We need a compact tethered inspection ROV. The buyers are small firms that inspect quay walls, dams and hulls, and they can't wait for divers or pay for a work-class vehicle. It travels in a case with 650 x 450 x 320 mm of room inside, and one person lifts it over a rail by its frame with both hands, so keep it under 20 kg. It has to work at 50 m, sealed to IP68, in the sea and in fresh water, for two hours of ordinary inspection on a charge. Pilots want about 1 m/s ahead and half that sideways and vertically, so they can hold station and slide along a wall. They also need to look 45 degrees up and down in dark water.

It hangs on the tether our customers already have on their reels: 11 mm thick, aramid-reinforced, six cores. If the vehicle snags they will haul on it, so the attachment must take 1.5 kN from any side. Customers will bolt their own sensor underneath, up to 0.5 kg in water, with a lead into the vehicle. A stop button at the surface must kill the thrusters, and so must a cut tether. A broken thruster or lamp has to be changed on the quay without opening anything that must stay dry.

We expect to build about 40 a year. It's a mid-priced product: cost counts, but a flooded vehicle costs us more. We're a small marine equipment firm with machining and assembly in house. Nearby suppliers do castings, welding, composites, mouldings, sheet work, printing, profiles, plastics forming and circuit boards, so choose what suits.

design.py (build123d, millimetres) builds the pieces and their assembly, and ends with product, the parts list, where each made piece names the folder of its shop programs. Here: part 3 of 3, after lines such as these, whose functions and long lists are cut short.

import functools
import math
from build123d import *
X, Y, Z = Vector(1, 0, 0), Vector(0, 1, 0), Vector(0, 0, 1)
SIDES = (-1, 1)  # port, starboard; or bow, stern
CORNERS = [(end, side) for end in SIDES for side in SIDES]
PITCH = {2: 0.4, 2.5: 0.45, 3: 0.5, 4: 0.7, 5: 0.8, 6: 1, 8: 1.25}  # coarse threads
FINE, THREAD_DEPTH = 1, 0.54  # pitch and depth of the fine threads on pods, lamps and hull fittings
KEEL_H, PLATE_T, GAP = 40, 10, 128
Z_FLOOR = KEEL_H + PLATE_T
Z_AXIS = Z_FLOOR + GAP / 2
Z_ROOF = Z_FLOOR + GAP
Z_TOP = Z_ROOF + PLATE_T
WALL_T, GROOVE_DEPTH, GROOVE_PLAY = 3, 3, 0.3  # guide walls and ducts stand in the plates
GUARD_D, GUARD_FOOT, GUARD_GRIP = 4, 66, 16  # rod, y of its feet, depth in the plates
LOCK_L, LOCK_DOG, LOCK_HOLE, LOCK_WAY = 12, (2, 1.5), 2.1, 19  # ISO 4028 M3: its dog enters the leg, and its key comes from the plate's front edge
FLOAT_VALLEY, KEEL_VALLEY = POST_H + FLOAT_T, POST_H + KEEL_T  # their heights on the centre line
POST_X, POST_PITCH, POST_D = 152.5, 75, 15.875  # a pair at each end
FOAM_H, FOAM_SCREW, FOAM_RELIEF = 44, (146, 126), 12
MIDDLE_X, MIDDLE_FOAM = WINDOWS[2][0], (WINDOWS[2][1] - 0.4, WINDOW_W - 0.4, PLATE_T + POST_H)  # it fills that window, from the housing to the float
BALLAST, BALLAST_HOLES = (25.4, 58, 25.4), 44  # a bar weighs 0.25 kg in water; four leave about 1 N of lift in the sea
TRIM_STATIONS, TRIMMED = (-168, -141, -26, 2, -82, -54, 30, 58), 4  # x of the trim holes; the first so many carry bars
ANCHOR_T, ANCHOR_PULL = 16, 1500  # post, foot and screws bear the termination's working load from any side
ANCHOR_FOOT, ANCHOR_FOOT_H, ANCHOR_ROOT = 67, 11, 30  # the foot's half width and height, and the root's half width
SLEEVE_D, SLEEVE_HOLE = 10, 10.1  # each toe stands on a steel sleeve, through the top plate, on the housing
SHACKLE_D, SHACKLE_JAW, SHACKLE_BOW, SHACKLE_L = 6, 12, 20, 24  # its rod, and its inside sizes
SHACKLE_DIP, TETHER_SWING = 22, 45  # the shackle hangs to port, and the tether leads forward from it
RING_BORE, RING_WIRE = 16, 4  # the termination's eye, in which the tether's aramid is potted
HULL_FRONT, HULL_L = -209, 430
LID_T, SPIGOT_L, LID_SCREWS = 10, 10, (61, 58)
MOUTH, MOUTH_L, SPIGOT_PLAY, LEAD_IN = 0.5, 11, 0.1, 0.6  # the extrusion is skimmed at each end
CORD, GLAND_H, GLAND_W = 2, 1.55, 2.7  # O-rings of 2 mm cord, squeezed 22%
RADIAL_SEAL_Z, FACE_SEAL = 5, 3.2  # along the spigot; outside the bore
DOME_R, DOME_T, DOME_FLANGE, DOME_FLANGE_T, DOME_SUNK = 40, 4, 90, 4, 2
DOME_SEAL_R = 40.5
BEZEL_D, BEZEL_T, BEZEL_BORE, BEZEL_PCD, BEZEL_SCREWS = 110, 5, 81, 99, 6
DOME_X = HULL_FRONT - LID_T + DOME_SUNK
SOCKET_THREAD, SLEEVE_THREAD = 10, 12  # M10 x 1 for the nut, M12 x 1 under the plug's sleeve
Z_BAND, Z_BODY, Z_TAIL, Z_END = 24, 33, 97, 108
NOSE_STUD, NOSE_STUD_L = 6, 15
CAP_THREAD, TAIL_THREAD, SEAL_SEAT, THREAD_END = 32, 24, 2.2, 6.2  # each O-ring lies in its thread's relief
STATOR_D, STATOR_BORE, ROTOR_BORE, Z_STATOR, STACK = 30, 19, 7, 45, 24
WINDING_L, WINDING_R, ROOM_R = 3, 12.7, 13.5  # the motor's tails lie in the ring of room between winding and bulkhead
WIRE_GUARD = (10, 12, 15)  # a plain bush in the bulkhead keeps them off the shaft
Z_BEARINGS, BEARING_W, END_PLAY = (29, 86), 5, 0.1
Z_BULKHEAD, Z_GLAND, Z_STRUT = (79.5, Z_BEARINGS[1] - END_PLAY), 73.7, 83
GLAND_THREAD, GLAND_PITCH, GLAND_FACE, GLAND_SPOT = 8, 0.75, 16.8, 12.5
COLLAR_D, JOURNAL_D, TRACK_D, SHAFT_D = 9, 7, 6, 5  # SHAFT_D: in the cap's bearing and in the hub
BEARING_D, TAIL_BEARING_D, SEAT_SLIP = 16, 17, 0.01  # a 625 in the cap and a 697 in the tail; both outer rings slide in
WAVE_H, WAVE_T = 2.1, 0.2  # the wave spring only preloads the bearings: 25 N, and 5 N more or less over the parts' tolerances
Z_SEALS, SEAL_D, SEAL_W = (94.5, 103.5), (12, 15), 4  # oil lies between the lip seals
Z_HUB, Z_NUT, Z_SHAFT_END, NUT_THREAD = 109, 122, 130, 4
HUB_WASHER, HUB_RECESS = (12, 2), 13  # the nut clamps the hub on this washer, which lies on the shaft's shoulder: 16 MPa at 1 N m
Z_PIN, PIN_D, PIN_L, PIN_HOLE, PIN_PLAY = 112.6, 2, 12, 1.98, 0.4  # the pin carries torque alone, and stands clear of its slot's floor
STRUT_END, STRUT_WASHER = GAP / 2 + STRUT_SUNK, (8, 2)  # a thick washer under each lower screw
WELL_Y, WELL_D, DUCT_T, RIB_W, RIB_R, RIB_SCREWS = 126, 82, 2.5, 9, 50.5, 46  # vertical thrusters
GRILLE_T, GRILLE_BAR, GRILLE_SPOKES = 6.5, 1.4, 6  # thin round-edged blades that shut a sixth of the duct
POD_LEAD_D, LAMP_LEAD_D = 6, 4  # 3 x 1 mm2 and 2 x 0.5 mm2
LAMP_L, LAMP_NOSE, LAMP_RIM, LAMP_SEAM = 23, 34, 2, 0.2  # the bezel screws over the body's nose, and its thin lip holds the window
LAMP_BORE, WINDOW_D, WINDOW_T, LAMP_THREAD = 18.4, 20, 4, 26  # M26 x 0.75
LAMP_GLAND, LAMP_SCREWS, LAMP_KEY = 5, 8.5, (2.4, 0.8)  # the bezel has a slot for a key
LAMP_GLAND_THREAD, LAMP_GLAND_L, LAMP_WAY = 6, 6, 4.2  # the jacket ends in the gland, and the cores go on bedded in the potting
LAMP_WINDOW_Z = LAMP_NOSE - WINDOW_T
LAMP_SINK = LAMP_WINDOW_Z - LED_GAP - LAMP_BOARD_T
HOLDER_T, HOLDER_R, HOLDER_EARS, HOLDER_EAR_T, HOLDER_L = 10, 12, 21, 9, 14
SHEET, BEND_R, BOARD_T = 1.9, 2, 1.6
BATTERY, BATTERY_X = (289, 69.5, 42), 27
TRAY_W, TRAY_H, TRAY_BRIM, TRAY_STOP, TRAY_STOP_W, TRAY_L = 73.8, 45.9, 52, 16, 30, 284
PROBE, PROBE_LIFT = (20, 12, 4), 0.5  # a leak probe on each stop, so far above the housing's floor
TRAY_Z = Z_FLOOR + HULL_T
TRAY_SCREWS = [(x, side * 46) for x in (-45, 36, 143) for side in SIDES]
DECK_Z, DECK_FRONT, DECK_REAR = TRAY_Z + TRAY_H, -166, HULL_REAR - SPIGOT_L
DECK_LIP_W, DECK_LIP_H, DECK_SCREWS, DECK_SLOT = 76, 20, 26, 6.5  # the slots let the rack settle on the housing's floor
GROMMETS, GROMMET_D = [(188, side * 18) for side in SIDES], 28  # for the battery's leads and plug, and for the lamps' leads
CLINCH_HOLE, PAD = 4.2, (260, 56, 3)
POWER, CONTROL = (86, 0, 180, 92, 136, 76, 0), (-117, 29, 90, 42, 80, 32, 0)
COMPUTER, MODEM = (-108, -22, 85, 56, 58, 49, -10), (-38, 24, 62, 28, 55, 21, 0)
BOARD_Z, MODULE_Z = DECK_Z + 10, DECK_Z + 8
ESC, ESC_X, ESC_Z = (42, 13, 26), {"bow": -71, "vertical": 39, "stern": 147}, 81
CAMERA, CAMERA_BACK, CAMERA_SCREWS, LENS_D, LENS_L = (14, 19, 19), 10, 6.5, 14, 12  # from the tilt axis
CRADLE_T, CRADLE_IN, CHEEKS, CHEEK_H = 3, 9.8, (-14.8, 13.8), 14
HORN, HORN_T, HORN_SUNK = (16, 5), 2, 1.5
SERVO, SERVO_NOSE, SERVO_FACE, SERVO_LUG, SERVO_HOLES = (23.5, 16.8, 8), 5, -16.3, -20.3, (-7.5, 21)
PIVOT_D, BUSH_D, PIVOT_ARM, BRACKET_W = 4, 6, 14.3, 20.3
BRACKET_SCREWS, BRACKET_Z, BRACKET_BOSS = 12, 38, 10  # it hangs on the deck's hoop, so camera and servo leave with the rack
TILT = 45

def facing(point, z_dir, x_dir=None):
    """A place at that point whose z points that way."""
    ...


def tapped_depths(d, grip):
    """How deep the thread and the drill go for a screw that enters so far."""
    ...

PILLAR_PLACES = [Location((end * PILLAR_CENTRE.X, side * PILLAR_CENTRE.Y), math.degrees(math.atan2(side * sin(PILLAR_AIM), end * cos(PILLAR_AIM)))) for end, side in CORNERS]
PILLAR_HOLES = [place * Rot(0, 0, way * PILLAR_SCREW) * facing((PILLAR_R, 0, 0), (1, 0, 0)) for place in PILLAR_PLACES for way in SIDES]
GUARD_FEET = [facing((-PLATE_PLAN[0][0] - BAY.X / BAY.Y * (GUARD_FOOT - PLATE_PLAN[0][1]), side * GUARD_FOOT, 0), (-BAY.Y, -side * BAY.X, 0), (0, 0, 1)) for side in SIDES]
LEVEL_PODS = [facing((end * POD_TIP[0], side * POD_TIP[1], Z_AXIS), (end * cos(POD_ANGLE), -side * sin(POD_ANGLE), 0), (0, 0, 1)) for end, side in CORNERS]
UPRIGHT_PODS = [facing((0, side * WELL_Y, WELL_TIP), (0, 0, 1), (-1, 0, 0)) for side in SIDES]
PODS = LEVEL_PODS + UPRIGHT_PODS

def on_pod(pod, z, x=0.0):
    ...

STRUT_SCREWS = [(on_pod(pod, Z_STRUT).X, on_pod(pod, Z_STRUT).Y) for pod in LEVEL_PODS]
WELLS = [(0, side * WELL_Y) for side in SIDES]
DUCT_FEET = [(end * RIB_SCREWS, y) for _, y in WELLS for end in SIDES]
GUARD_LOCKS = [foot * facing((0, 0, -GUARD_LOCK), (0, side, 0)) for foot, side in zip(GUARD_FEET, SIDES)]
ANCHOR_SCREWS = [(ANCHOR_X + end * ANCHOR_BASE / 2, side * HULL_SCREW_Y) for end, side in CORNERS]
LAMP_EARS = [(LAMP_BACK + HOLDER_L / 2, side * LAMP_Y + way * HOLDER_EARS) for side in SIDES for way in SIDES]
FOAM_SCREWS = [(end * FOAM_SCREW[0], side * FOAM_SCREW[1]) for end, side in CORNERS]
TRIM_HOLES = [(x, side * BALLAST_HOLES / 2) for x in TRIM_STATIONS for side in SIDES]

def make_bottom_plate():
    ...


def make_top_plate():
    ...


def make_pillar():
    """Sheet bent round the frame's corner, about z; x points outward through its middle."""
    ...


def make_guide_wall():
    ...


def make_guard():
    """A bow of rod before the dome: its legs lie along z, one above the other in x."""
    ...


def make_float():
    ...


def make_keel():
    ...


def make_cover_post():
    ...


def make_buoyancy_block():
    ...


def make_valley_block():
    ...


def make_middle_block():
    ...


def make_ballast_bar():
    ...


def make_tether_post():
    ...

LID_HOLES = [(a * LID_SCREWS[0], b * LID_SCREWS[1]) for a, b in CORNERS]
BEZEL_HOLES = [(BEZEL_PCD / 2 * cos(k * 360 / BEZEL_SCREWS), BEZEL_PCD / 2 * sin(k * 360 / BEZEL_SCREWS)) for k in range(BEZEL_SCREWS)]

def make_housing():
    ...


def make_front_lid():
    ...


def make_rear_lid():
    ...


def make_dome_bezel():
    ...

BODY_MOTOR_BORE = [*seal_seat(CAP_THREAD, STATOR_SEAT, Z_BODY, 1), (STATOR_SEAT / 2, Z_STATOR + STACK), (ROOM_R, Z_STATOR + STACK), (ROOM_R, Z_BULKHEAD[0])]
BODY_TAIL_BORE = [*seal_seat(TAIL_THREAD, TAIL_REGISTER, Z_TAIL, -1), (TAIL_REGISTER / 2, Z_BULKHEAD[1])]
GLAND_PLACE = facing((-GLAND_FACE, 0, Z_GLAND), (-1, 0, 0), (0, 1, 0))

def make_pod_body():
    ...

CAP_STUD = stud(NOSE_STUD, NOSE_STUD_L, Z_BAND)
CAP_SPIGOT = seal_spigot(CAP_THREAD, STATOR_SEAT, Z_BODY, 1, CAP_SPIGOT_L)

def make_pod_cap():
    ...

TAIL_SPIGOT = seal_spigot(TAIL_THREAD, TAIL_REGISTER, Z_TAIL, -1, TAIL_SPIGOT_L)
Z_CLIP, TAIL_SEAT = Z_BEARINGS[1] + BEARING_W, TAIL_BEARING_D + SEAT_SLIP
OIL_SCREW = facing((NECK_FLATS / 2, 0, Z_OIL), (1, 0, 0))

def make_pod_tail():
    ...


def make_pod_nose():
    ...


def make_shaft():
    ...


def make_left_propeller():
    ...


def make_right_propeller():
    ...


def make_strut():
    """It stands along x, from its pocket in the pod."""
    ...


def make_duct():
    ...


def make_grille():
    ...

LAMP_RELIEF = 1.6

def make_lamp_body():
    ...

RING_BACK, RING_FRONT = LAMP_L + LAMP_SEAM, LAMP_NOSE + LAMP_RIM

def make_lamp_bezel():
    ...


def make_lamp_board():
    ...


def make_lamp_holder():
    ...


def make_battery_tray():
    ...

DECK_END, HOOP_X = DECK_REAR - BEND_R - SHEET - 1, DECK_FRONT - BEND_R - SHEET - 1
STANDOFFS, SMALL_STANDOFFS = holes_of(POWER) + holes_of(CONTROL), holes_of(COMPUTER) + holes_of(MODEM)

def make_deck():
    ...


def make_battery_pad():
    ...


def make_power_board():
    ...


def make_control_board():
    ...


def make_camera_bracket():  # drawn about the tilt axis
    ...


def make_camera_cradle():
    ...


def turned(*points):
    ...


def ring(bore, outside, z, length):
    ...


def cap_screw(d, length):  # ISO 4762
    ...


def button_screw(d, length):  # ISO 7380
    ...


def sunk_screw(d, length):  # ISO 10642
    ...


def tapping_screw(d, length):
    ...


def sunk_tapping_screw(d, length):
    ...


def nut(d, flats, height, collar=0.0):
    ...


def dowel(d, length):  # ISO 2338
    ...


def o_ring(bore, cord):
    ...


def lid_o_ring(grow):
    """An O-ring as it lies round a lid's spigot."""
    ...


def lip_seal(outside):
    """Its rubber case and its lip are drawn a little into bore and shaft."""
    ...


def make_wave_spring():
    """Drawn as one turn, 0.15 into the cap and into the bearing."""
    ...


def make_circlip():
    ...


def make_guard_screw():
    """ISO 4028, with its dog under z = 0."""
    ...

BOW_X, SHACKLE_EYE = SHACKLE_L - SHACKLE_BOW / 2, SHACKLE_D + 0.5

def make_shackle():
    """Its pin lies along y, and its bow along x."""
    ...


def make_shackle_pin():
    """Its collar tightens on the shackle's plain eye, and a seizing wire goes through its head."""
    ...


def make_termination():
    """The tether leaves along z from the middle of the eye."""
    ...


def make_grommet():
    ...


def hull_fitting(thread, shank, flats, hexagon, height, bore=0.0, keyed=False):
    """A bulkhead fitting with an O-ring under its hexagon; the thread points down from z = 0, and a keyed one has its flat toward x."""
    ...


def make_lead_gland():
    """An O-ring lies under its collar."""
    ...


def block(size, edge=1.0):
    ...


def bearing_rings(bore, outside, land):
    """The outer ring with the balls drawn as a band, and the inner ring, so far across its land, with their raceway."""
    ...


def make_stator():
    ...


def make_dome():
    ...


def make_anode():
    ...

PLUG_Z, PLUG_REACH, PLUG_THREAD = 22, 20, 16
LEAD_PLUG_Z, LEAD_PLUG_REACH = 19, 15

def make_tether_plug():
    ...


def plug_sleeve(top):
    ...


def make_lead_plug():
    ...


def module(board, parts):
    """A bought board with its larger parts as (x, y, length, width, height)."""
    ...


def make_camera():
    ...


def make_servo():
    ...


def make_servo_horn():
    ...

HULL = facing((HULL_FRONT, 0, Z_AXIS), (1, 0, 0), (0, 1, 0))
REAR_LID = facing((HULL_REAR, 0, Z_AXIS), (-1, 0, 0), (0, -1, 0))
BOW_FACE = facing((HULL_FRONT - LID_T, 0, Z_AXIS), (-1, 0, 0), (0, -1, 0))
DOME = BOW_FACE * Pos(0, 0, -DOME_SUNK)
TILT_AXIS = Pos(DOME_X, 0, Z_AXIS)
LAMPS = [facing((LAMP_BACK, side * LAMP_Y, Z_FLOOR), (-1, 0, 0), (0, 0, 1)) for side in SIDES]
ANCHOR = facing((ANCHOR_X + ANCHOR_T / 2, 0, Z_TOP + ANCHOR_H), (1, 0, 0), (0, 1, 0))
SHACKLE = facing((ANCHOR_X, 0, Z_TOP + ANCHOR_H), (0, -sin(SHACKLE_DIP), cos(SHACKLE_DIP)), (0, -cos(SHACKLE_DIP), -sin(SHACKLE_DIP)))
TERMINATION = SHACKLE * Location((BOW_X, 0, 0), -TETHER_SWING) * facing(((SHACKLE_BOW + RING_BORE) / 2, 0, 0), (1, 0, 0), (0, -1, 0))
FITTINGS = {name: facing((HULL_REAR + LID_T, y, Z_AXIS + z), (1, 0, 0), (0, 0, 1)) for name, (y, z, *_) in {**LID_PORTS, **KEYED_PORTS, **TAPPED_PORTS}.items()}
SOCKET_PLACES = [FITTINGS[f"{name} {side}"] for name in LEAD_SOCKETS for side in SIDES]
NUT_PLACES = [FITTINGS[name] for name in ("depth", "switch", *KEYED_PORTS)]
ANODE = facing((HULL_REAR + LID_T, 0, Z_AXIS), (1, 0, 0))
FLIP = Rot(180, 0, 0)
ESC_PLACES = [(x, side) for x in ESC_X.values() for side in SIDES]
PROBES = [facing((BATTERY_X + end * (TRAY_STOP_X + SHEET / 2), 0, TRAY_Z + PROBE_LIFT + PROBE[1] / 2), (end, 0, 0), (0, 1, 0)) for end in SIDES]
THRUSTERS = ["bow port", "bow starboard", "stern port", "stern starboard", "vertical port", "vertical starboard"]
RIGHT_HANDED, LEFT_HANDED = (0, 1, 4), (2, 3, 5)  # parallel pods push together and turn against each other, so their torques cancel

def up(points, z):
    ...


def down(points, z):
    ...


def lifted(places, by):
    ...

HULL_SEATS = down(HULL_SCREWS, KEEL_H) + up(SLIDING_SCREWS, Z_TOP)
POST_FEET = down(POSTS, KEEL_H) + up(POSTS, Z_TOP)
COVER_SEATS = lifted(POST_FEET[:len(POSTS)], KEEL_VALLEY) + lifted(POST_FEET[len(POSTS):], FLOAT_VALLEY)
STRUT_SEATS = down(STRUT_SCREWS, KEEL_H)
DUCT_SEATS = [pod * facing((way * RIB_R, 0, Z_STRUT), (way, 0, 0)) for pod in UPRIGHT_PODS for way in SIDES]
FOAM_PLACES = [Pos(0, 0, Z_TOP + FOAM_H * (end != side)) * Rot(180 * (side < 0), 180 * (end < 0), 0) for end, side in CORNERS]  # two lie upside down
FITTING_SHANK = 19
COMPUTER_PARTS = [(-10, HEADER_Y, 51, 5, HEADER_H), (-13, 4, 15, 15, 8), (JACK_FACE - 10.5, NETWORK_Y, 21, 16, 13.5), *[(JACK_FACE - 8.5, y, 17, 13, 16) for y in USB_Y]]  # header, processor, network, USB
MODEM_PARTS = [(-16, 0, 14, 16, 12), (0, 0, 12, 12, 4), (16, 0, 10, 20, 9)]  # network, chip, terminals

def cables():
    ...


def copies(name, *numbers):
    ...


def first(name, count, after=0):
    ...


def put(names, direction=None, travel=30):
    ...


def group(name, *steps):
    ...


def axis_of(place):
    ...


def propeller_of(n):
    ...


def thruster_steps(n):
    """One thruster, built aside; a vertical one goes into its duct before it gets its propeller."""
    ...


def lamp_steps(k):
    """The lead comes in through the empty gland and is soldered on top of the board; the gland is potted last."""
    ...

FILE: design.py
def housing_steps():
    """The rack is wired on the bench with its lid and camera; the hull is shut and tried under vacuum before it goes into the frame."""
    return [
        group("cradle", put("Camera cradle-1"), put("Tilt bush-1", Y)),
        group("camera", put("Camera bracket-1"), put(["Servo-1", "Servo horn-1"], -Y), put(first("Servo screw", 2), -Y), put("@cradle", -X, 40),
              {"put": ["Camera screw-3"], "path": [[0, 9, 0], [-30, 0, 0]]}, put("Tilt pin-1", Y), put("Camera-1", -X), put(first("Camera screw", 2), X)),
        group("front lid", put("Front lid-1"), put("Dome O-ring-1", -X), put("Dome-1", -X), put("Dome bezel-1", -X, 50), put(first("Bezel screw", BEZEL_SCREWS), -X),
              put("Face O-ring-1", X), put("Radial O-ring-1", X)),
        group("rear lid", put("Rear lid-1"), put(["Tether socket-1", "Depth sensor-1", "Power switch-1", "Vent plug-1", "Charge socket-1"], X), put([*first("Lead socket", len(SOCKET_PLACES)), "Payload socket-1"], X),
              put(["Socket nut-1", *first("Fitting nut", len(NUT_PLACES))], -X), put(first("Socket cap", 2), X), put("Anode-1", X), put("Anode screw-1", X), put("Face O-ring-2", -X), put("Radial O-ring-2", -X)),
        group("deck", put("Deck-1"), put(first("Standoff", 8) + first("Small standoff", 8), -Z), put(["Battery pad-1", "Desiccant-1"], -Z), put(first("Grommet", 2), Z),
              put("@camera", -X), put(first("Bracket screw", 2), X), put("@rear lid", X), put(first("Rack screw", 2), -X, 14),
              put(["Power board-1", "Control board-1", "Computer-1", "Modem-1"], Z), put(first("Board screw", 8) + first("Module screw", 8), Z)),
        group("rack", put("Battery tray-1"), put(first("Clinch nut", 6), -Z, 3), put(copies("Speed controller", 1, 3, 5), -Y), put(copies("Speed controller", 2, 4, 6), Y),
              put("Leak probe-1", -X), put("Leak probe-2", X), put("Battery-1", Z, 60), put("@deck", Z, 60), put(first("Board screw", 6, 8), Z)),
        group("housing", put("Housing-1"), put("@rack", X, HULL_L + DOME_R), put(first("Lid screw", 4, 4), X),
              put("@front lid", -X), put(first("Lid screw", 4), -X))]


def tether_steps():
    """The termination's eye goes on over one leg of the open shackle."""
    bow = Plane(SHACKLE * Pos(BOW_X, 0))
    moves = [bow.x_dir * x + bow.y_dir * y for x, y in ((0, 6), (-4, 0), (-2, 3), (-25, 0))]
    return group("tether end", put("Shackle-1"), {"put": ["Tether termination-1"], "turn": {"at": list(bow.origin), "axis": list(bow.z_dir), "angle": TETHER_SWING - 90}, "path": [list(move) for move in moves]})

def frame_steps():
    pillars = [step for k, place in enumerate(PILLAR_PLACES) for step in (
        put(f"Pillar-{k + 1}", Plane(place).x_dir),
        *[put(copies("Pillar screw", j, j + 8), axis_of(PILLAR_HOLES[j - 1])) for j in (2 * k + 1, 2 * k + 2)])]
    plates = [group(name.lower(), put(f"{name}-1"), put(first("Cover post", 4, after), out), put(first("Post screw", 4, after), -out))
              for name, after, out in (("Bottom plate", 0, -Z), ("Top plate", 4, Z))]
    return [*plates, put("@bottom plate"), put("@housing", Z, 140), put(first("Washer M5", 8), -Z), put(first("Hull screw", 8), -Z),
            put(first("Guide wall", 2), Z, 140), put("@lamp 1", Z, 140), put("@lamp 2", Z, 140), put(first("Holder screw", 4), Z),
            put(first("Strut", 4), Z, 140), *[put(f"@thruster {k}", Z, 120) for k in range(1, 5)], put(first("Strut washer", 4), -Z), put(first("Lower strut screw", 4), -Z, 70),
            put("@top plate", Z), put(first("Washer M5", 6, 8), Z), put(first("Hull screw", 6, 8), Z), put(first("Strut", 4, 4), Z, 70), put(first("Upper strut screw", 4), Z, 70), *pillars,
            *[put(f"Guard-{k}", axis_of(foot), 60) for k, foot in enumerate(GUARD_FEET, 1)], *[put(copies("Guard screw", k, k + 2), axis_of(lock)) for k, lock in enumerate(GUARD_LOCKS, 1)],
            put("@thruster 5", Z, 220), put("@thruster 6", Z, 220), put(first("Well screw", 4), -Z), put(first("Grille", 2), Z), put(first("Well screw", 4, 4), Z),
            put(first("Lead plug", len(SOCKET_PLACES)), X),  # the leads are laid under the open bottom plate
            put(first("Ballast bar", TRIMMED), -Z), put(first("Ballast screw", 2 * TRIMMED), -Z, 40), put("Keel-1", -Z, 50), put(first("Washer M5", 4, 14), -Z), put(first("Cover screw", 4), -Z),
            put(first("Anchor sleeve", 4), Z), put("Tether post-1", Z), put(first("Anchor screw", 4), Z, 40), put([*first("Buoyancy block", 4), "Valley block-1", "Middle block-1"], Z, 50), put(first("Wide washer", 4), Z), put(first("Block screw", 4), Z, 60),
            put("Float-1", Z, 110), put(first("Washer M5", 4, 18), Z), put(first("Cover screw", 4, 4), Z),
            put("@tether end", Z, 40), put("Shackle pin-1", -X), put("Tether plug-1", X)]


# ================================================================ the list of pieces
def thread(male, d, pitch, start, end):
    ends = [[0, 0, p] if isinstance(p, (int, float)) else list(p) for p in (start, end)]
    return {"male": male, "d": d, "pitch": pitch, "from": ends[0], "to": ends[1]}


def made(name, material, finish, *threads):
    return name, {"folder": name.lower().replace(" ", "_"), "material": material, "finish": finish, **({"threads": list(threads)} if threads else {})}


def standard(name, size):
    return name, {"bought": size, "material": STAINLESS, "finish": "stainless steel"}


def bought(name, what, material, finish, grams, *threads):
    return name, {"bought": what, "material": material, "finish": finish, "grams": grams, **({"threads": list(threads)} if threads else {})}


ALUMINIUM, SHEET_ALUMINIUM, STAINLESS, ACETAL, NITRILE = "aluminium 6061-T6", "aluminium 5052-H32", "stainless steel 316", "acetal (POM)", "rubber NBR"
WHITE, YELLOW, POD_YELLOW, BLACK, ANODISED, PALE = "#eef1f3 plastic", "#e6d978 plastic", "#dcc538 paint", "black plastic", "black anodised", "aluminium"


def pieces():
    motor = "frameless brushless motor 30 x 24 with an 18 mm rotor, 14.8 V 100 W, 360 rpm/V"
    servo, bearing_size = "sub-micro servo 23.5 x 8 x 17 with metal gears and potentiometer, 5 V, 0.2 N m", "BEARING 625"
    tail_bearing = "deep-groove ball bearing 697-2Z, 7 x 17 x 5"
    return dict([
        made("Bottom plate", "HDPE", WHITE), made("Top plate", "HDPE", WHITE), made("Pillar", "PP", WHITE), made("Guide wall", "PP", WHITE),  # UV-stabilised marine sheet
        made("Guard", STAINLESS, "stainless steel"),  # hard-drawn rod
        made("Float", "ASA", YELLOW), made("Keel", "ASA", YELLOW), made("Cover post", ACETAL, WHITE), made("Ballast bar", STAINLESS, "stainless steel"),
        made("Buoyancy block", "foam", "#d9d2b0 plastic"), made("Valley block", "foam", "#d9d2b0 plastic"), made("Middle block", "foam", "#d9d2b0 plastic"),  # rigid closed-cell PVC of 100 kg/m3, which bears 20 bar
        made("Tether post", ALUMINIUM, ANODISED),
        made("Housing", ALUMINIUM, ANODISED), made("Front lid", ALUMINIUM, PALE), made("Rear lid", ALUMINIUM, ANODISED), made("Dome bezel", ALUMINIUM, PALE),  # the rear lid is engraved 1 to 8 beside its lead sockets, in the order of SOCKET_PLACES, before it is anodised; each lead plug wears a sleeve with its socket's number
        made("Pod body", ALUMINIUM, POD_YELLOW, thread(False, CAP_THREAD, FINE, BODY_MOTOR_BORE[3][1], BODY_MOTOR_BORE[4][1]), thread(False, TAIL_THREAD, FINE, BODY_TAIL_BORE[3][1], BODY_TAIL_BORE[4][1])),
        made("Pod cap", ALUMINIUM, ANODISED, thread(True, CAP_THREAD, FINE, CAP_SPIGOT[2][1], CAP_SPIGOT[4][1]), thread(True, NOSE_STUD, PITCH[NOSE_STUD], CAP_STUD[2][1], CAP_STUD[0][1])),
        made("Pod tail", ALUMINIUM, ANODISED, thread(True, TAIL_THREAD, FINE, TAIL_SPIGOT[2][1], TAIL_SPIGOT[4][1])),
        made("Pod nose", ACETAL, YELLOW, thread(False, NOSE_STUD, PITCH[NOSE_STUD], Z_BAND, Z_BAND - tapped_depths(NOSE_STUD, NOSE_STUD_L)[0])),
        made("Shaft", STAINLESS, "stainless steel"), made("Right propeller", "PA12", BLACK), made("Left propeller", "PA12", BLACK),
        made("Strut", ALUMINIUM, ANODISED), made("Duct", "PA12", WHITE), made("Grille", "PA12", WHITE),
        made("Lamp body", ALUMINIUM, POD_YELLOW, thread(True, LAMP_THREAD, GLAND_PITCH, LAMP_L + LAMP_RELIEF, LAMP_NOSE)),
        made("Lamp bezel", ALUMINIUM, "aluminium", thread(False, LAMP_THREAD, GLAND_PITCH, RING_BACK, LAMP_NOSE - LAMP_RELIEF)),
        made("Lamp board", "FR4", "white plastic"), made("Lamp holder", "PA12", BLACK),  # the board is bonded with an insulating thermal epoxy
        made("Battery tray", SHEET_ALUMINIUM, "aluminium"), made("Deck", SHEET_ALUMINIUM, "aluminium"), made("Battery pad", "foam", "dark grey plastic"),
        made("Power board", "FR4", "green plastic"), made("Control board", "FR4", "green plastic"),
        made("Camera bracket", "PA12", BLACK), made("Camera cradle", "PA12", BLACK),
        bought("Stator", motor, "electrical steel M270-35A", "copper", 74),
        bought("Rotor", motor, STAINLESS, "stainless steel", 39),
        ("Bearing outer ring", {"bought": bearing_size}), ("Bearing inner ring", {"bought": bearing_size}),
        *[bought(f"Tail bearing {name} ring", tail_bearing, "bearing steel 100Cr6", "steel", grams) for name, grams in (("outer", 3.8), ("inner", 1.4))],
        *[(name, {"bought": what, "material": "stainless spring steel 301", "finish": "stainless steel", "flexible": True}) for name, what in (
            ("Wave spring", "crest-to-crest wave spring for a 16 mm bore, 25 N at 2.1 mm, 5.4 free"), ("Circlip", "DIN 471 circlip 7 x 0.8"))],
        bought("Wire guard", "polymer plain bush 10 x 12 x 15", ACETAL, "#d8d0a8 plastic", 0.7),
        *[bought(f"{name} lip seal", f"rotary pressure lip seal {TRACK_D} x {d} x {SEAL_W} NBR, 10 bar, stainless spring", NITRILE, "black rubber", 0.7) for name, d in zip(("Inner", "Outer"), SEAL_D)],
        bought("Oil screw", "sealing screw M3 x 4 with an O-ring under its head, A4", STAINLESS, "stainless steel", 0.5, thread(True, 3, PITCH[3], 0, -4)),
        *[(name, {"bought": f"ORING {size}", "material": NITRILE}) for name, size in (("Cap O-ring", "30x1.5"), ("Tail O-ring", "22x1.5"), ("Lamp O-ring", "20x1.5"), ("Dome O-ring", "79x2"))],
        bought("Face O-ring", "O-ring 142 x 2 NBR", NITRILE, "black rubber", 1.7), bought("Radial O-ring", "O-ring 134 x 2 NBR", NITRILE, "black rubber", 1.6),
        bought("Lead gland", "potting gland M8 x 0.75 with O-ring and splice cup, for 6 mm cable, anodised", ALUMINIUM, "#b98f86 paint", 4, thread(True, GLAND_THREAD, GLAND_PITCH, 0, ROOM_R - GLAND_FACE)),
        bought("Lamp gland", "potted cable gland M6 x 0.75 x 6 with O-ring, for 4 mm cable, anodised", ALUMINIUM, ANODISED, 1.5, thread(True, LAMP_GLAND_THREAD, GLAND_PITCH, 0, -LAMP_GLAND_L)),
        *[bought(name, f"wet-mate bulkhead socket M10 x 1{kind} with O-ring and 1.5 mm2 tails, {ways} ways, 15 A, 100 m, anodised", ALUMINIUM, ANODISED, 8,
                 thread(True, SOCKET_THREAD, FINE, 0, -FITTING_SHANK), thread(True, SLEEVE_THREAD, FINE, 4, 10)) for name, kind, ways in (("Lead socket", ", flatted,", 3), ("Charge socket", "", 2))],
        bought("Lead plug", "wet-mate right-angle cable plug with locking sleeve, 3 ways, 15 A", ACETAL, "black rubber", 7, thread(False, SLEEVE_THREAD, FINE, 4, 11)),  # only its sleeve turns
        bought("Socket cap", "blanking cap with locking sleeve for a wet-mate socket", ACETAL, "black rubber", 3, thread(False, SLEEVE_THREAD, FINE, 4, 11)),
        bought("Payload socket", "wet-mate bulkhead socket M10 x 1, flatted, with O-ring and USB tail, 4 ways, 2 A, 100 m, anodised", ALUMINIUM, ANODISED, 8,
               thread(True, SOCKET_THREAD, FINE, 0, -FITTING_SHANK), thread(True, SLEEVE_THREAD, FINE, 4, 10)),
        bought("Shackle", "high-strength bow shackle 6 mm, 3 kN working load, 17-4PH", "stainless steel 17-4PH", "stainless steel", 24, thread(False, SHACKLE_D, PITCH[SHACKLE_D], (0, SHACKLE_JAW / 2, 0), (0, SHACKLE_JAW / 2 + SHACKLE_D, 0))),
        bought("Shackle pin", "screw pin M6 of the high-strength bow shackle, 17-4PH", "stainless steel 17-4PH", "stainless steel", 8, thread(True, SHACKLE_D, PITCH[SHACKLE_D], -SHACKLE_JAW - SHACKLE_D, -SHACKLE_JAW - 2 * SHACKLE_D)),
        bought("Tether termination", "moulded termination for an 11 mm aramid tether, with stainless eye, bend restrictor and side lead, 1.5 kN working load", "TPU", "black rubber", 30),
        bought("Dome", "acrylic camera dome 80 x 4 with 90 mm flange, 100 m", "acrylic", "clear", 50),
        bought("Lamp window", "toughened glass disc 20 x 4", "glass", "clear", 3),
        bought("Tether socket", "wet-mate bulkhead socket M12 x 1 with O-ring, 6 ways", STAINLESS, "stainless steel", 45, thread(True, 12, FINE, 0, -FITTING_SHANK), thread(True, PLUG_THREAD, FINE, 6, 13)),
        bought("Tether plug", "wet-mate right-angle cable plug with locking sleeve, 6 ways", ACETAL, "black rubber", 25, thread(False, PLUG_THREAD, FINE, 6, 14)),  # only its sleeve turns
        bought("Depth sensor", "depth and temperature sensor M10 x 1 with O-ring, 30 bar, I2C, 3.3 V", ALUMINIUM, "#b02820 paint", 14, thread(True, 10, FINE, 0, -FITTING_SHANK)),
        bought("Power switch", "sealed rotary bulkhead switch M10 x 1 with O-ring, 24 V 5 A", ALUMINIUM, "#2850a0 paint", 16, thread(True, 10, FINE, 0, -FITTING_SHANK)),
        bought("Vent plug", "pressure relief valve and vacuum test port M10 x 1 with O-rings", ALUMINIUM, ANODISED, 14, thread(True, 10, FINE, 0, -FITTING_SHANK)),
        bought("Anode", "zinc button anode 26 x 8", "zinc", "zinc steel", 25),
        bought("Battery", "lithium-ion battery pack 4S7P 18650, 14.8 V 21 Ah, 90 A, with XT90 lead, 100 A fuse, protection, balancer and thermistor", "PVC", "#2b5fb4 plastic", 1500),
        bought("Speed controller", "reversible sensorless brushless speed controller, 7 to 26 V 20 A, on a heat spreader", ALUMINIUM, "#303a50 plastic", 22),
        bought("Computer", "single-board computer, Raspberry Pi 4 format, 85 x 56, 5 V 5 W", "FR4", "#1f7a3d plastic", 50),
        bought("Modem", "two-wire tether modem module, 12 V 2 W", "FR4", "#204a9a plastic", 22),
        bought("Camera", "1080p camera module 19 x 19 with M12 lens, USB, 5 V 1 W", "ABS", BLACK, 12,
               *[thread(False, 2, PITCH[2], (CAMERA_BACK, side * CAMERA_SCREWS, 0), (CAMERA_BACK - 5, side * CAMERA_SCREWS, 0)) for side in SIDES]),
        bought("Servo", servo, ALUMINIUM, "#303038 paint", 8),
        bought("Servo horn", servo, ACETAL, WHITE, 1, thread(False, 2, PITCH[2], (0, CHEEKS[0] + HORN_SUNK, 0), (0, CHEEKS[0] + HORN_SUNK - 6, 0))),
        bought("Tilt bush", "polymer plain bush 4 x 6 x 4", ACETAL, "#d8d0a8 plastic", 0.1),
        bought("Leak probe", "self-adhesive sponge leak probe on a small board, 3.3 V", "FR4", "yellow plastic", 1),
        bought("Desiccant", "self-adhesive silica gel pack 10 g in a card sleeve", "card", WHITE, 11),
        *[bought(name, f"{what}, A4", STAINLESS, "stainless steel", grams) for name, what, grams in (
            ("Wide washer", "ISO 7093 washer 4.3 x 12 x 1", 0.8), ("Propeller washer", "ISO 7093 washer 4.3 x 12 x 1", 0.8), ("Hub washer", "precision spacer washer 5 x 12 x 2", 1.5),
            ("Strut washer", "spacer washer 3.2 x 8 x 2", 0.7), ("Anchor sleeve", "spacer sleeve 5.3 x 10 x 10", 4.5))],
        bought("Guard screw", "ISO 4028 dog-point set screw M3 x 12, A4", STAINLESS, "stainless steel", 0.5, thread(True, 3, PITCH[3], LOCK_L - LOCK_DOG[1], 0)),
        bought("Grommet", "open rubber grommet, 23 bore, for a 28 mm hole in 2 mm sheet", NITRILE, "black rubber", 3),
        *[standard(*row) for row in (
            ("Hull screw", "ISO4762 M5x20"), ("Anchor screw", "ISO4762 M5x30"), ("Ballast screw", "ISO4762 M4x35"), ("Block screw", "ISO4762 M4x55"), ("Cover screw", "ISO7380 M5x16"), ("Post screw", "ISO10642 M5x20"),
            ("Washer M5", "ISO7089 M5"), ("Washer M3", "ISO7089 M3"), ("Lower strut screw", "ISO4762 M3x65"), ("Upper strut screw", "ISO4762 M3x60"), ("Duct screw", "ISO4762 M3x40"),
            ("Pillar screw", "WOOD 3.5x20"), ("Holder screw", "TAPPING 3.9x19"), ("Well screw", "TAPPING 3.9x19"), ("Servo screw", "TAPPING 2.2x6.5"),
            ("Lid screw", "ISO10642 M4x20"), ("Bezel screw", "ISO10642 M3x10"), ("Lamp screw", "ISO4762 M3x16"),
            ("Bracket screw", "TAPPING 3.9x19"), ("Rack screw", "ISO4762 M4x12"), ("Anode screw", "ISO4762 M4x16"), ("Board screw", "ISO4762 M3x6"), ("Module screw", "ISO4762 M2.5x6"), ("Camera screw", "ISO4762 M2x6"),
            ("Standoff", "STANDOFF M3x10"), ("Small standoff", "STANDOFF M2.5x8"), ("Clinch nut", "CLINCH M3"), ("Socket nut", "ISO4035 M12x1"), ("Fitting nut", "ISO4035 M10x1"),
            ("Drive pin", "ISO2338 2x12"), ("Tilt pin", "ISO2338 4x10"), ("Propeller nut", "ISO10511 M4"))]])


def joins():
    pairs = [("Lamp board-1", "Lamp body-1", "glue"), ("Lamp board-2", "Lamp body-2", "glue"), ("Tilt pin-1", "Camera bracket-1", "glue"), ("Tilt bush-1", "Camera cradle-1", "press"),
             ("Leak probe-1", "Battery tray-1", "glue"), ("Leak probe-2", "Battery tray-1", "glue"), ("Battery pad-1", "Deck-1", "glue"), ("Desiccant-1", "Deck-1", "glue")]
    pairs += [(name, "Deck-1", "press") for name in first("Standoff", 8) + first("Small standoff", 8)]
    pairs += [(name, "Battery tray-1", "press") for name in first("Clinch nut", 6)] + [(name, "Battery tray-1", "glue") for name in first("Speed controller", 6)]
    for k in range(1, len(PODS) + 1):
        pairs += [(f"Stator-{k}", f"Pod body-{k}", "glue"), (f"Rotor-{k}", f"Shaft-{k}", "glue"), (f"Wire guard-{k}", f"Pod body-{k}", "press"),
                  (f"Inner lip seal-{k}", f"Pod tail-{k}", "press"), (f"Outer lip seal-{k}", f"Pod tail-{k}", "press"),
                  (f"Drive pin-{k}", f"Shaft-{k}", "press"), (f"Bearing inner ring-{k}", f"Shaft-{k}", "press"), (f"Tail bearing inner ring-{k}", f"Shaft-{k}", "press")]
    return [list(pair) for pair in pairs]


def spinning(n):
    k = n + 1
    return [f"Shaft-{k}", f"Rotor-{k}", f"Bearing inner ring-{k}", f"Tail bearing inner ring-{k}", f"Circlip-{k}", f"Hub washer-{k}", f"Drive pin-{k}", propeller_of(n), f"Propeller washer-{k}", f"Propeller nut-{k}"]


def spin(*thrusts):
    """Degrees for each propeller, from the turns of thrust toward its nose that each has given."""
    return {name: 360 * turns * (-1 if n in RIGHT_HANDED else 1) for n, (name, turns) in enumerate(zip(THRUSTERS, thrusts))}


if __name__ == "__main__":
    pillar, wall, guard, post, foam, ballast = make_pillar(), make_guide_wall(), make_guard(), make_cover_post(), make_buoyancy_block(), make_ballast_bar()
    body, cap, tail, nose, shaft, strut, duct = make_pod_body(), make_pod_cap(), make_pod_tail(), make_pod_nose(), make_shaft(), make_strut(), make_duct()
    right, left, stator, rotor = make_right_propeller(), make_left_propeller(), make_stator(), ring(ROTOR_BORE, STATOR_BORE - 1, Z_STATOR, STACK)
    lamp, lamp_bezel, lamp_board, holder, window = make_lamp_body(), make_lamp_bezel(), make_lamp_board(), make_lamp_holder(), turned((0, 0), (WINDOW_D / 2, 0), (WINDOW_D / 2, WINDOW_T), (0, WINDOW_T))
    (outer_ring, inner_ring), (tail_outer_ring, tail_inner_ring) = bearing_rings(SHAFT_D, BEARING_D, 8.5), bearing_rings(JOURNAL_D, TAIL_BEARING_D, 10)
    wave, grille, guard_screw = make_wave_spring(), make_grille(), make_guard_screw()
    circlip, wire_guard = make_circlip(), ring(WIRE_GUARD[0], WIRE_GUARD[1] + 0.04, Z_BULKHEAD[1] - 0.5 - WIRE_GUARD[2], WIRE_GUARD[2])
    inner_seal, outer_seal, cap_ring, tail_ring, lamp_ring = lip_seal(SEAL_D[0]), lip_seal(SEAL_D[1]), o_ring(STATOR_D, 1.5), o_ring(22, 1.5), o_ring(WINDOW_D, 1.5)
    face_ring, radial_ring = lid_o_ring(FACE_SEAL), lid_o_ring(MOUTH - GLAND_H / 2)
    gland, lamp_gland = make_lead_gland(), hull_fitting(LAMP_GLAND_THREAD, LAMP_GLAND_L, 8, 4, 11, LAMP_LEAD_D + 0.1)
    lead_socket, lead_plug, esc, probe, grommet = hull_fitting(SOCKET_THREAD, FITTING_SHANK, 15, 4, 11, keyed=True), make_lead_plug(), block(ESC), block(PROBE, 0.5), make_grommet()
    washer_3, washer_5, wide_washer = ring(3.2, 7, 0, 0.5), ring(5.3, 10, 0, 1), ring(4.3, 12, 0, 1)
    hub_washer, strut_washer, sleeve = ring(SHAFT_D + 0.05, HUB_WASHER[0], Z_HUB, HUB_WASHER[1]), ring(3.2, STRUT_WASHER[0], 0, STRUT_WASHER[1]), ring(5.3, SLEEVE_D, 0, PLATE_T)
    hull_screw, anchor_screw, ballast_screw, block_screw, cover_screw, post_screw = cap_screw(5, 20), cap_screw(5, 30), cap_screw(4, 35), cap_screw(4, 55), button_screw(5, 16), sunk_screw(5, 20)
    lower_screw, upper_screw, duct_screw, lamp_screw, board_screw = [cap_screw(3, length) for length in (65, 60, 40, 16, 6)]
    rack_screw, module_screw, camera_screw, lid_screw, bezel_screw = cap_screw(4, 12), cap_screw(2.5, 6), cap_screw(2, 6), sunk_screw(4, 20), sunk_screw(3, 10)
    pillar_screw, holder_screw, servo_screw, oil_screw = sunk_tapping_screw(3.5, 20), tapping_screw(3.9, 19), tapping_screw(2.2, 6.5), button_screw(3, 4)
    standoff, small_standoff, clinch = ring(3, CLINCH_HOLE, 0, 10), ring(2.5, CLINCH_HOLE, 0, 8), turned((1.5, -0.9), (2.1, -0.9), (2.1, 0), (3.15, 0), (3.15, 1.5), (1.5, 1.5))
    drive_pin, prop_nut, fitting_nut = dowel(PIN_D, PIN_L), nut(4, 7, 3.2, 1.8), nut(10, 16, 5)
    inside_lid = Pos(0, 0, -LID_T) * FLIP

    assembly = Compound(children=[
        Pos(0, 0, KEEL_H) * make_bottom_plate(),  # Bottom plate-1
        Pos(0, 0, Z_TOP) * FLIP * make_top_plate(),  # Top plate-1
        *[Pos(0, 0, Z_AXIS) * place * Rot(180 * (end != side), 0, 0) * pillar for place, (end, side) in zip(PILLAR_PLACES, CORNERS)],  # Pillar
        *[Pos(0, 0, Z_AXIS + way * (GAP + PLATE_T) / 2) * hole * pillar_screw for way in SIDES for hole in PILLAR_HOLES],  # Pillar screw
        *[Location((0, 0, Z_FLOOR - GROOVE_DEPTH), turn) * wall for turn in (180, 0)],  # Guide wall
        *[Pos(0, 0, Z_AXIS) * foot * guard for foot in GUARD_FEET],  # Guard
        *[Pos(0, 0, Z_AXIS + way * (GAP + PLATE_T) / 2) * lock * guard_screw for way in SIDES for lock in lifted(GUARD_LOCKS, GUARD_D / 2)],  # Guard screw
        Pos(0, 0, Z_TOP) * make_float(),  # Float-1
        Pos(0, 0, KEEL_H) * FLIP * make_keel(),  # Keel-1
        *[foot * post for foot in POST_FEET],  # Cover post
        *[place * FLIP * post_screw for place in lifted(POST_FEET, -PLATE_T)],  # Post screw
        *[place * washer_5 for place in HULL_SEATS + COVER_SEATS],  # Washer M5
        *[place * hull_screw for place in lifted(HULL_SEATS, 1)],  # Hull screw
        *[place * cover_screw for place in lifted(COVER_SEATS, 1)],  # Cover screw
        *[place * foam for place in FOAM_PLACES],  # Buoyancy block
        Pos(POST_X, 0, Z_TOP) * make_valley_block(),  # Valley block-1
        Pos(MIDDLE_X, 0, Z_ROOF) * make_middle_block(),  # Middle block-1
        *[place * wide_washer for place in up(FOAM_SCREWS, Z_TOP + FOAM_H)],  # Wide washer
        *[place * block_screw for place in up(FOAM_SCREWS, Z_TOP + FOAM_H + 1)],  # Block screw
        *[Pos(x, 0, KEEL_H - BALLAST[2]) * ballast for x in TRIM_STATIONS[:TRIMMED]],  # Ballast bar
        *[place * ballast_screw for place in down(TRIM_HOLES[:2 * TRIMMED], KEEL_H - BALLAST[2])],  # Ballast screw
        ANCHOR * make_tether_post(),  # Tether post-1
        SHACKLE * make_shackle(),  # Shackle-1
        SHACKLE * facing((0, -SHACKLE_JAW / 2 - SHACKLE_D, 0), (0, -1, 0)) * make_shackle_pin(),  # Shackle pin-1
        TERMINATION * make_termination(),  # Tether termination-1
        *[place * sleeve for place in up(ANCHOR_SCREWS, Z_ROOF)],  # Anchor sleeve
        *[place * anchor_screw for place in up(ANCHOR_SCREWS, Z_TOP + ANCHOR_FOOT_H)],  # Anchor screw
        HULL * make_housing(),  # Housing-1
        HULL * make_front_lid(),  # Front lid-1
        REAR_LID * make_rear_lid(),  # Rear lid-1
        *[lid * Pos(0, 0, -GLAND_H / 2) * face_ring for lid in (HULL, REAR_LID)],  # Face O-ring
        *[lid * Pos(0, 0, RADIAL_SEAL_Z) * radial_ring for lid in (HULL, REAR_LID)],  # Radial O-ring
        *[lid * place * lid_screw for lid in (HULL, REAR_LID) for place in down(LID_HOLES, -LID_T)],  # Lid screw
        DOME * make_dome(),  # Dome-1
        DOME * Pos(0, 0, -GLAND_H / 2) * o_ring(2 * DOME_SEAL_R - CORD, CORD),  # Dome O-ring-1
        BOW_FACE * make_dome_bezel(),  # Dome bezel-1
        *[BOW_FACE * place * bezel_screw for place in up(BEZEL_HOLES, BEZEL_T)],  # Bezel screw
        *[place * lead_socket for place in SOCKET_PLACES],  # Lead socket
        *[place * lead_plug for place in SOCKET_PLACES],  # Lead plug
        FITTINGS["payload"] * lead_socket,  # Payload socket-1
        FITTINGS["charge"] * hull_fitting(SOCKET_THREAD, FITTING_SHANK, 15, 4, 11),  # Charge socket-1
        *[FITTINGS[name] * turned(*plug_sleeve(LEAD_PLUG_Z)) for name in ("charge", "payload")],  # Socket cap
        FITTINGS["tether"] * hull_fitting(12, FITTING_SHANK, 20, 6, 14),  # Tether socket-1
        FITTINGS["tether"] * make_tether_plug(),  # Tether plug-1
        FITTINGS["tether"] * inside_lid * nut(12, 18, 6),  # Socket nut-1
        FITTINGS["depth"] * hull_fitting(10, FITTING_SHANK, 16, 6, 10),  # Depth sensor-1
        FITTINGS["switch"] * hull_fitting(10, FITTING_SHANK, 16, 6, 20),  # Power switch-1
        FITTINGS["vent"] * hull_fitting(10, FITTING_SHANK, 16, 6, 14),  # Vent plug-1
        *[place * inside_lid * fitting_nut for place in NUT_PLACES],  # Fitting nut
        ANODE * make_anode(),  # Anode-1
        *[pod * body for pod in PODS],  # Pod body
        *[pod * cap for pod in PODS],  # Pod cap
        *[pod * tail for pod in PODS],  # Pod tail
        *[pod * nose for pod in PODS],  # Pod nose
        *[pod * stator for pod in PODS],  # Stator
        *[pod * rotor for pod in PODS],  # Rotor
        *[pod * shaft for pod in PODS],  # Shaft
        *[place * outer_ring for place in lifted(PODS, Z_BEARINGS[0])],  # Bearing outer ring
        *[place * inner_ring for place in lifted(PODS, Z_BEARINGS[0])],  # Bearing inner ring
        *[place * tail_outer_ring for place in lifted(PODS, Z_BEARINGS[1])],  # Tail bearing outer ring
        *[place * tail_inner_ring for place in lifted(PODS, Z_BEARINGS[1])],  # Tail bearing inner ring
        *[place * wave for place in lifted(PODS, Z_BEARINGS[0] - WAVE_H)],  # Wave spring
        *[place * circlip for place in lifted(PODS, Z_CLIP)],  # Circlip
        *[pod * wire_guard for pod in PODS],  # Wire guard
        *[place * inner_seal for place in lifted(PODS, Z_SEALS[0])],  # Inner lip seal
        *[place * outer_seal for place in lifted(PODS, Z_SEALS[1])],  # Outer lip seal
        *[place * cap_ring for place in lifted(PODS, Z_BODY + SEAL_SEAT / 2)],  # Cap O-ring
        *[place * tail_ring for place in lifted(PODS, Z_TAIL - SEAL_SEAT / 2)],  # Tail O-ring
        *[pod * OIL_SCREW * oil_screw for pod in PODS],  # Oil screw
        *[pod * GLAND_PLACE * gland for pod in PODS],  # Lead gland
        *[pod * hub_washer for pod in PODS],  # Hub washer
        *[pod * facing((-PIN_L / 2, 0, Z_PIN), (1, 0, 0)) * drive_pin for pod in PODS],  # Drive pin
        *[PODS[n] * right for n in RIGHT_HANDED],  # Right propeller
        *[PODS[n] * left for n in LEFT_HANDED],  # Left propeller
        *[place * wide_washer for place in lifted(PODS, Z_NUT)],  # Propeller washer
        *[place * prop_nut for place in lifted(PODS, Z_NUT + 1)],  # Propeller nut
        *[pod * Rot(0, 0, turn) * strut for turn in (180, 0) for pod in LEVEL_PODS],  # Strut
        *[pod * duct for pod in UPRIGHT_PODS],  # Duct
        *[place * washer_3 for place in DUCT_SEATS],  # Washer M3
        *[place * strut_washer for place in STRUT_SEATS],  # Strut washer
        *[place * lower_screw for place in lifted(STRUT_SEATS, STRUT_WASHER[1])],  # Lower strut screw
        *[place * upper_screw for place in up(STRUT_SCREWS, Z_AXIS + STRUT_END)],  # Upper strut screw
        *[place * duct_screw for place in lifted(DUCT_SEATS, 0.5)],  # Duct screw
        *[place * grille for place in up(WELLS, Z_ROOF)],  # Grille
        *[place * holder_screw for place in down(DUCT_FEET, KEEL_H) + up(DUCT_FEET, Z_ROOF + GRILLE_T)],  # Well screw
        *[place * lamp for place in LAMPS],  # Lamp body
        *[place * lamp_bezel for place in LAMPS],  # Lamp bezel
        *[place * Pos(LAMP_GLAND, 0) * FLIP * lamp_gland for place in LAMPS],  # Lamp gland
        *[place * lamp_board for place in lifted(LAMPS, LAMP_SINK)],  # Lamp board

        *[place * window for place in lifted(LAMPS, LAMP_WINDOW_Z)],  # Lamp window
        *[place * lamp_ring for place in lifted(LAMPS, LAMP_NOSE - SEAL_SEAT / 2)],  # Lamp O-ring
        *[place * holder for place in LAMPS],  # Lamp holder
        *[at * Pos(0, way * LAMP_SCREWS, -HOLDER_T) * FLIP * lamp_screw for at in LAMPS for way in SIDES],  # Lamp screw
        *[place * holder_screw for place in up(LAMP_EARS, Z_FLOOR + HOLDER_EAR_T)],  # Holder screw
        Pos(BATTERY_X, 0, TRAY_Z) * make_battery_tray(),  # Battery tray-1
        Pos(BATTERY_X, 0, TRAY_Z + SHEET) * block(BATTERY, 3),  # Battery-1
        Pos(BATTERY_X, 0, DECK_Z - PAD[2]) * make_battery_pad(),  # Battery pad-1
        *[place * clinch for place in down(TRAY_SCREWS, DECK_Z - SHEET)],  # Clinch nut
        *[Pos(x, side * (TRAY_W + ESC[1]) / 2, ESC_Z - ESC[2] / 2) * esc for x, side in ESC_PLACES],  # Speed controller
        *[place * probe for place in PROBES],  # Leak probe
        Pos(0, 0, DECK_Z) * make_deck(),  # Deck-1
        *[place * grommet for place in up(GROMMETS, DECK_Z)],  # Grommet
        Pos(DECK_FRONT + 24, 0, DECK_Z) * FLIP * block((36, 48, 8), 3),  # Desiccant-1
        *[place * standoff for place in up(STANDOFFS, DECK_Z)],  # Standoff
        *[place * small_standoff for place in up(SMALL_STANDOFFS, DECK_Z)],  # Small standoff
        Pos(*POWER[:2], BOARD_Z) * make_power_board(),  # Power board-1
        Pos(*CONTROL[:2], BOARD_Z) * make_control_board(),  # Control board-1
        Pos(*COMPUTER[:2], MODULE_Z) * module(COMPUTER, COMPUTER_PARTS),  # Computer-1
        Pos(*MODEM[:2], MODULE_Z) * module(MODEM, MODEM_PARTS),  # Modem-1
        *[place * board_screw for place in up(STANDOFFS, BOARD_Z + BOARD_T) + up(TRAY_SCREWS, DECK_Z + SHEET)],  # Board screw
        *[place * module_screw for place in up(SMALL_STANDOFFS, MODULE_Z + BOARD_T)],  # Module screw
        *[facing((DECK_REAR - SHEET, side * DECK_SCREWS, Z_AXIS), (-1, 0, 0)) * rack_screw for side in SIDES],  # Rack screw
        ANODE * Pos(0, 0, 8) * cap_screw(4, 16),  # Anode screw-1
        TILT_AXIS * make_camera_bracket(),  # Camera bracket-1
        *[facing((HOOP_X + SHEET, side * BRACKET_SCREWS, Z_AXIS + BRACKET_Z), (1, 0, 0)) * holder_screw for side in SIDES],  # Bracket screw
        TILT_AXIS * make_servo(),  # Servo-1
        TILT_AXIS * make_servo_horn(),  # Servo horn-1
        *[TILT_AXIS * facing((x, SERVO_LUG - 1.2, 0), (0, -1, 0)) * servo_screw for x in SERVO_HOLES],  # Servo screw
        TILT_AXIS * make_camera_cradle(),  # Camera cradle-1
        TILT_AXIS * facing((0, CRADLE_IN, 0), (0, 1, 0)) * ring(PIVOT_D + 0.05, BUSH_D, 0, CHEEKS[1] - CRADLE_IN),  # Tilt bush-1
        TILT_AXIS * facing((0, BRACKET_W, 0), (0, -1, 0)) * dowel(PIVOT_D, 10),  # Tilt pin-1
        TILT_AXIS * make_camera(),  # Camera-1
        *[TILT_AXIS * facing((CAMERA_BACK + CRADLE_T, side * CAMERA_SCREWS, 0), (1, 0, 0)) * camera_screw for side in SIDES],  # Camera screw
        TILT_AXIS * facing((0, -CRADLE_IN - 2.1, 0), (0, 1, 0)) * camera_screw,  # Camera screw-3
    ])

    product = {
        "name": "JACK compact tethered inspection ROV",
        "yearly": 40,
        "pieces": pieces(),
        "bodies": {"frame": ["Bottom plate-1"], **{f"{name} rotor": spinning(n) for n, name in enumerate(THRUSTERS)},
                   "camera": ["Camera cradle-1", "Camera-1", "Servo horn-1", "Tilt bush-1", *first("Camera screw", 3)],
                   "shackle": ["Shackle-1", "Shackle pin-1"], "tether end": ["Tether termination-1"]},
        # Screws that enter metal, and the threads of pods and lamps, are set with a thread locker that a key undoes.
        "joins": joins(),
        "joints": [*[{"name": name, "type": "hinge", "on": "frame", "moves": f"{name} rotor", "at": list(on_pod(pod, Z_BEARINGS[1])), "axis": list(axis_of(pod))} for name, pod in zip(THRUSTERS, PODS)],
                   {"name": "camera tilt", "type": "hinge", "on": "frame", "moves": "camera", "at": [DOME_X, 0, Z_AXIS], "axis": [0, 1, 0], "range": [-TILT, TILT]},
                   {"name": "shackle swing", "type": "hinge", "on": "frame", "moves": "shackle", "at": list(SHACKLE.position), "axis": [1, 0, 0], "slack": True},
                   {"name": "tether eye", "type": "ball", "on": "shackle", "moves": "tether end", "at": list(on_pod(TERMINATION, -RING_BORE / 2)), "axis": list(axis_of(TERMINATION)), "slack": True}],
        # A 70 mm propeller of 48 mm pitch at 3,500 rpm takes 0.18 N m and gives about 22 N. Seals and bearings take 0.02 N m more; the motor gives 0.0265 N m an ampere.
        # It then takes 7.5 A at 13 V and loses 25 W, and its winding stands about 47 K above the water round the pod; in air a propeller takes next to no torque.
        "drives": [*[{"joint": name, "by": [f"Stator-{k}", f"Rotor-{k}"], "rated": 0.18, "peak": 0.3, "speed": 21000, "brake": False} for k, name in enumerate(THRUSTERS, 1)],
                   {"joint": "camera tilt", "by": ["Servo-1", "Servo horn-1"], "rated": 0.08, "peak": 0.2, "speed": 60, "brake": False}],
        "tools": [{"on": "Keel-1", "at": [-POST_X, 0, KEEL_H - KEEL_VALLEY], "payload_kg": 0.5}],  # its lead goes to the payload socket in the rear lid
        "balances": True,
        # Supply rails
        #   BAT     14.8 V, 48 A, 75 A peak   from the battery and its own fuse, by XT90; charged at 10 A in 2.5 hours through the charge socket, a 15 A fuse and a diode,
        #                                     or topped up through the tether, a diode and a 3 A fuse
        #   banks   14.8 V, 15 A, 24 A peak   bow, vertical and stern: each from BAT through a 30 A relay, precharged for half a second before it closes, and sensed by the controller;
        #                                     the relays drop when the stop loop leaves 3.7 to 4.3 V (button, cut or leak), or the controller disarms them
        #   VSW     14.8 V, 2.8 A             from BAT through a 5 A fuse of its own and the power switch; it feeds the two converters and the two lamp drivers
        #   +12V    0.4 A                     modem, relay coils and the loop's comparator; the stop loop leaves it through 1 kilohm, and ends at the surface in another
        #   +5V     2.3 A                     computer, camera, payload, servo, control board, current sensors
        #   +3V3    0.1 A                     regulator on the control board: controller, attitude sensor and compass, cabin sensor, depth sensor, leak probes
        # Loads and inputs
        #   six motors (7.5 A, 12 A peak)   a 15 A fuse, a shunt, an XT30 lead and a 20 A speed controller each, then 1.5 mm2 tails, a socket in the rear lid and the pod's 1 mm2 lead;
        #                                   a PWM lead from the control board, which reads the shunt and holds the winding to 7.5 A, or 12 A for ten seconds
        #   two lamps (9 V, 1 A)            a resettable fuse and a dimmed constant-current driver each on the power board, then a socket in the rear lid and the lamp's lead; held to 1 W unless the depth sensor shows at least 0.5 m of water
        #   tilt servo                      the control board's servo socket; camera and payload (5 V, 0.5 A): USB leads to the computer
        #   depth sensor, two leak probes   their sockets on the control board; power switch and charge socket: their sockets on the power board
        #   tether, six cores               one pair to the modem, one for the stop loop, one for charging
        "cables": cables(),
        "order": [*[step for n in range(len(PODS)) for step in thruster_steps(n)], lamp_steps(1), lamp_steps(2), *housing_steps(), tether_steps(), *frame_steps()],
        "show": [{"light": True, "seconds": 0.5},
                 {"move": {**spin(0, 0, 0, 0, 4, 4), "camera tilt": -TILT}, "seconds": 1.5},
                 {"move": {**spin(-4, -4, 4, 4, 5, 5), "camera tilt": 0}, "seconds": 1.5},
                 {"move": {**spin(-1, -7, 7, 1, 6, 6), "camera tilt": TILT}, "seconds": 1.5},
                 {"move": {**spin(-4, -4, 10, -2, 3, 3), "camera tilt": 0}, "seconds": 1.5}],
        "spec": {"size": [548, 406, 284], "grams": 17500, "volts": 14.8, "watts": 135, "ip": 68, "run_hours": 2,
                 "flows": [{"of": "water", "bar": 0.03, "in": [0, side * WELL_Y + 30, Z_FLOOR], "out": [0, side * WELL_Y + 30, Z_ROOF - 4], "bore": 16} for side in SIDES],
                 "loads": [*[{"on": "Tether post-1", "newtons": ANCHOR_PULL, "way": way} for way in ([0, -1, 0], [1, 0, 0], [0, 0, 1])],
                           {"in": "Housing-1", "bar": 5}]},  # the sea presses from outside
    }
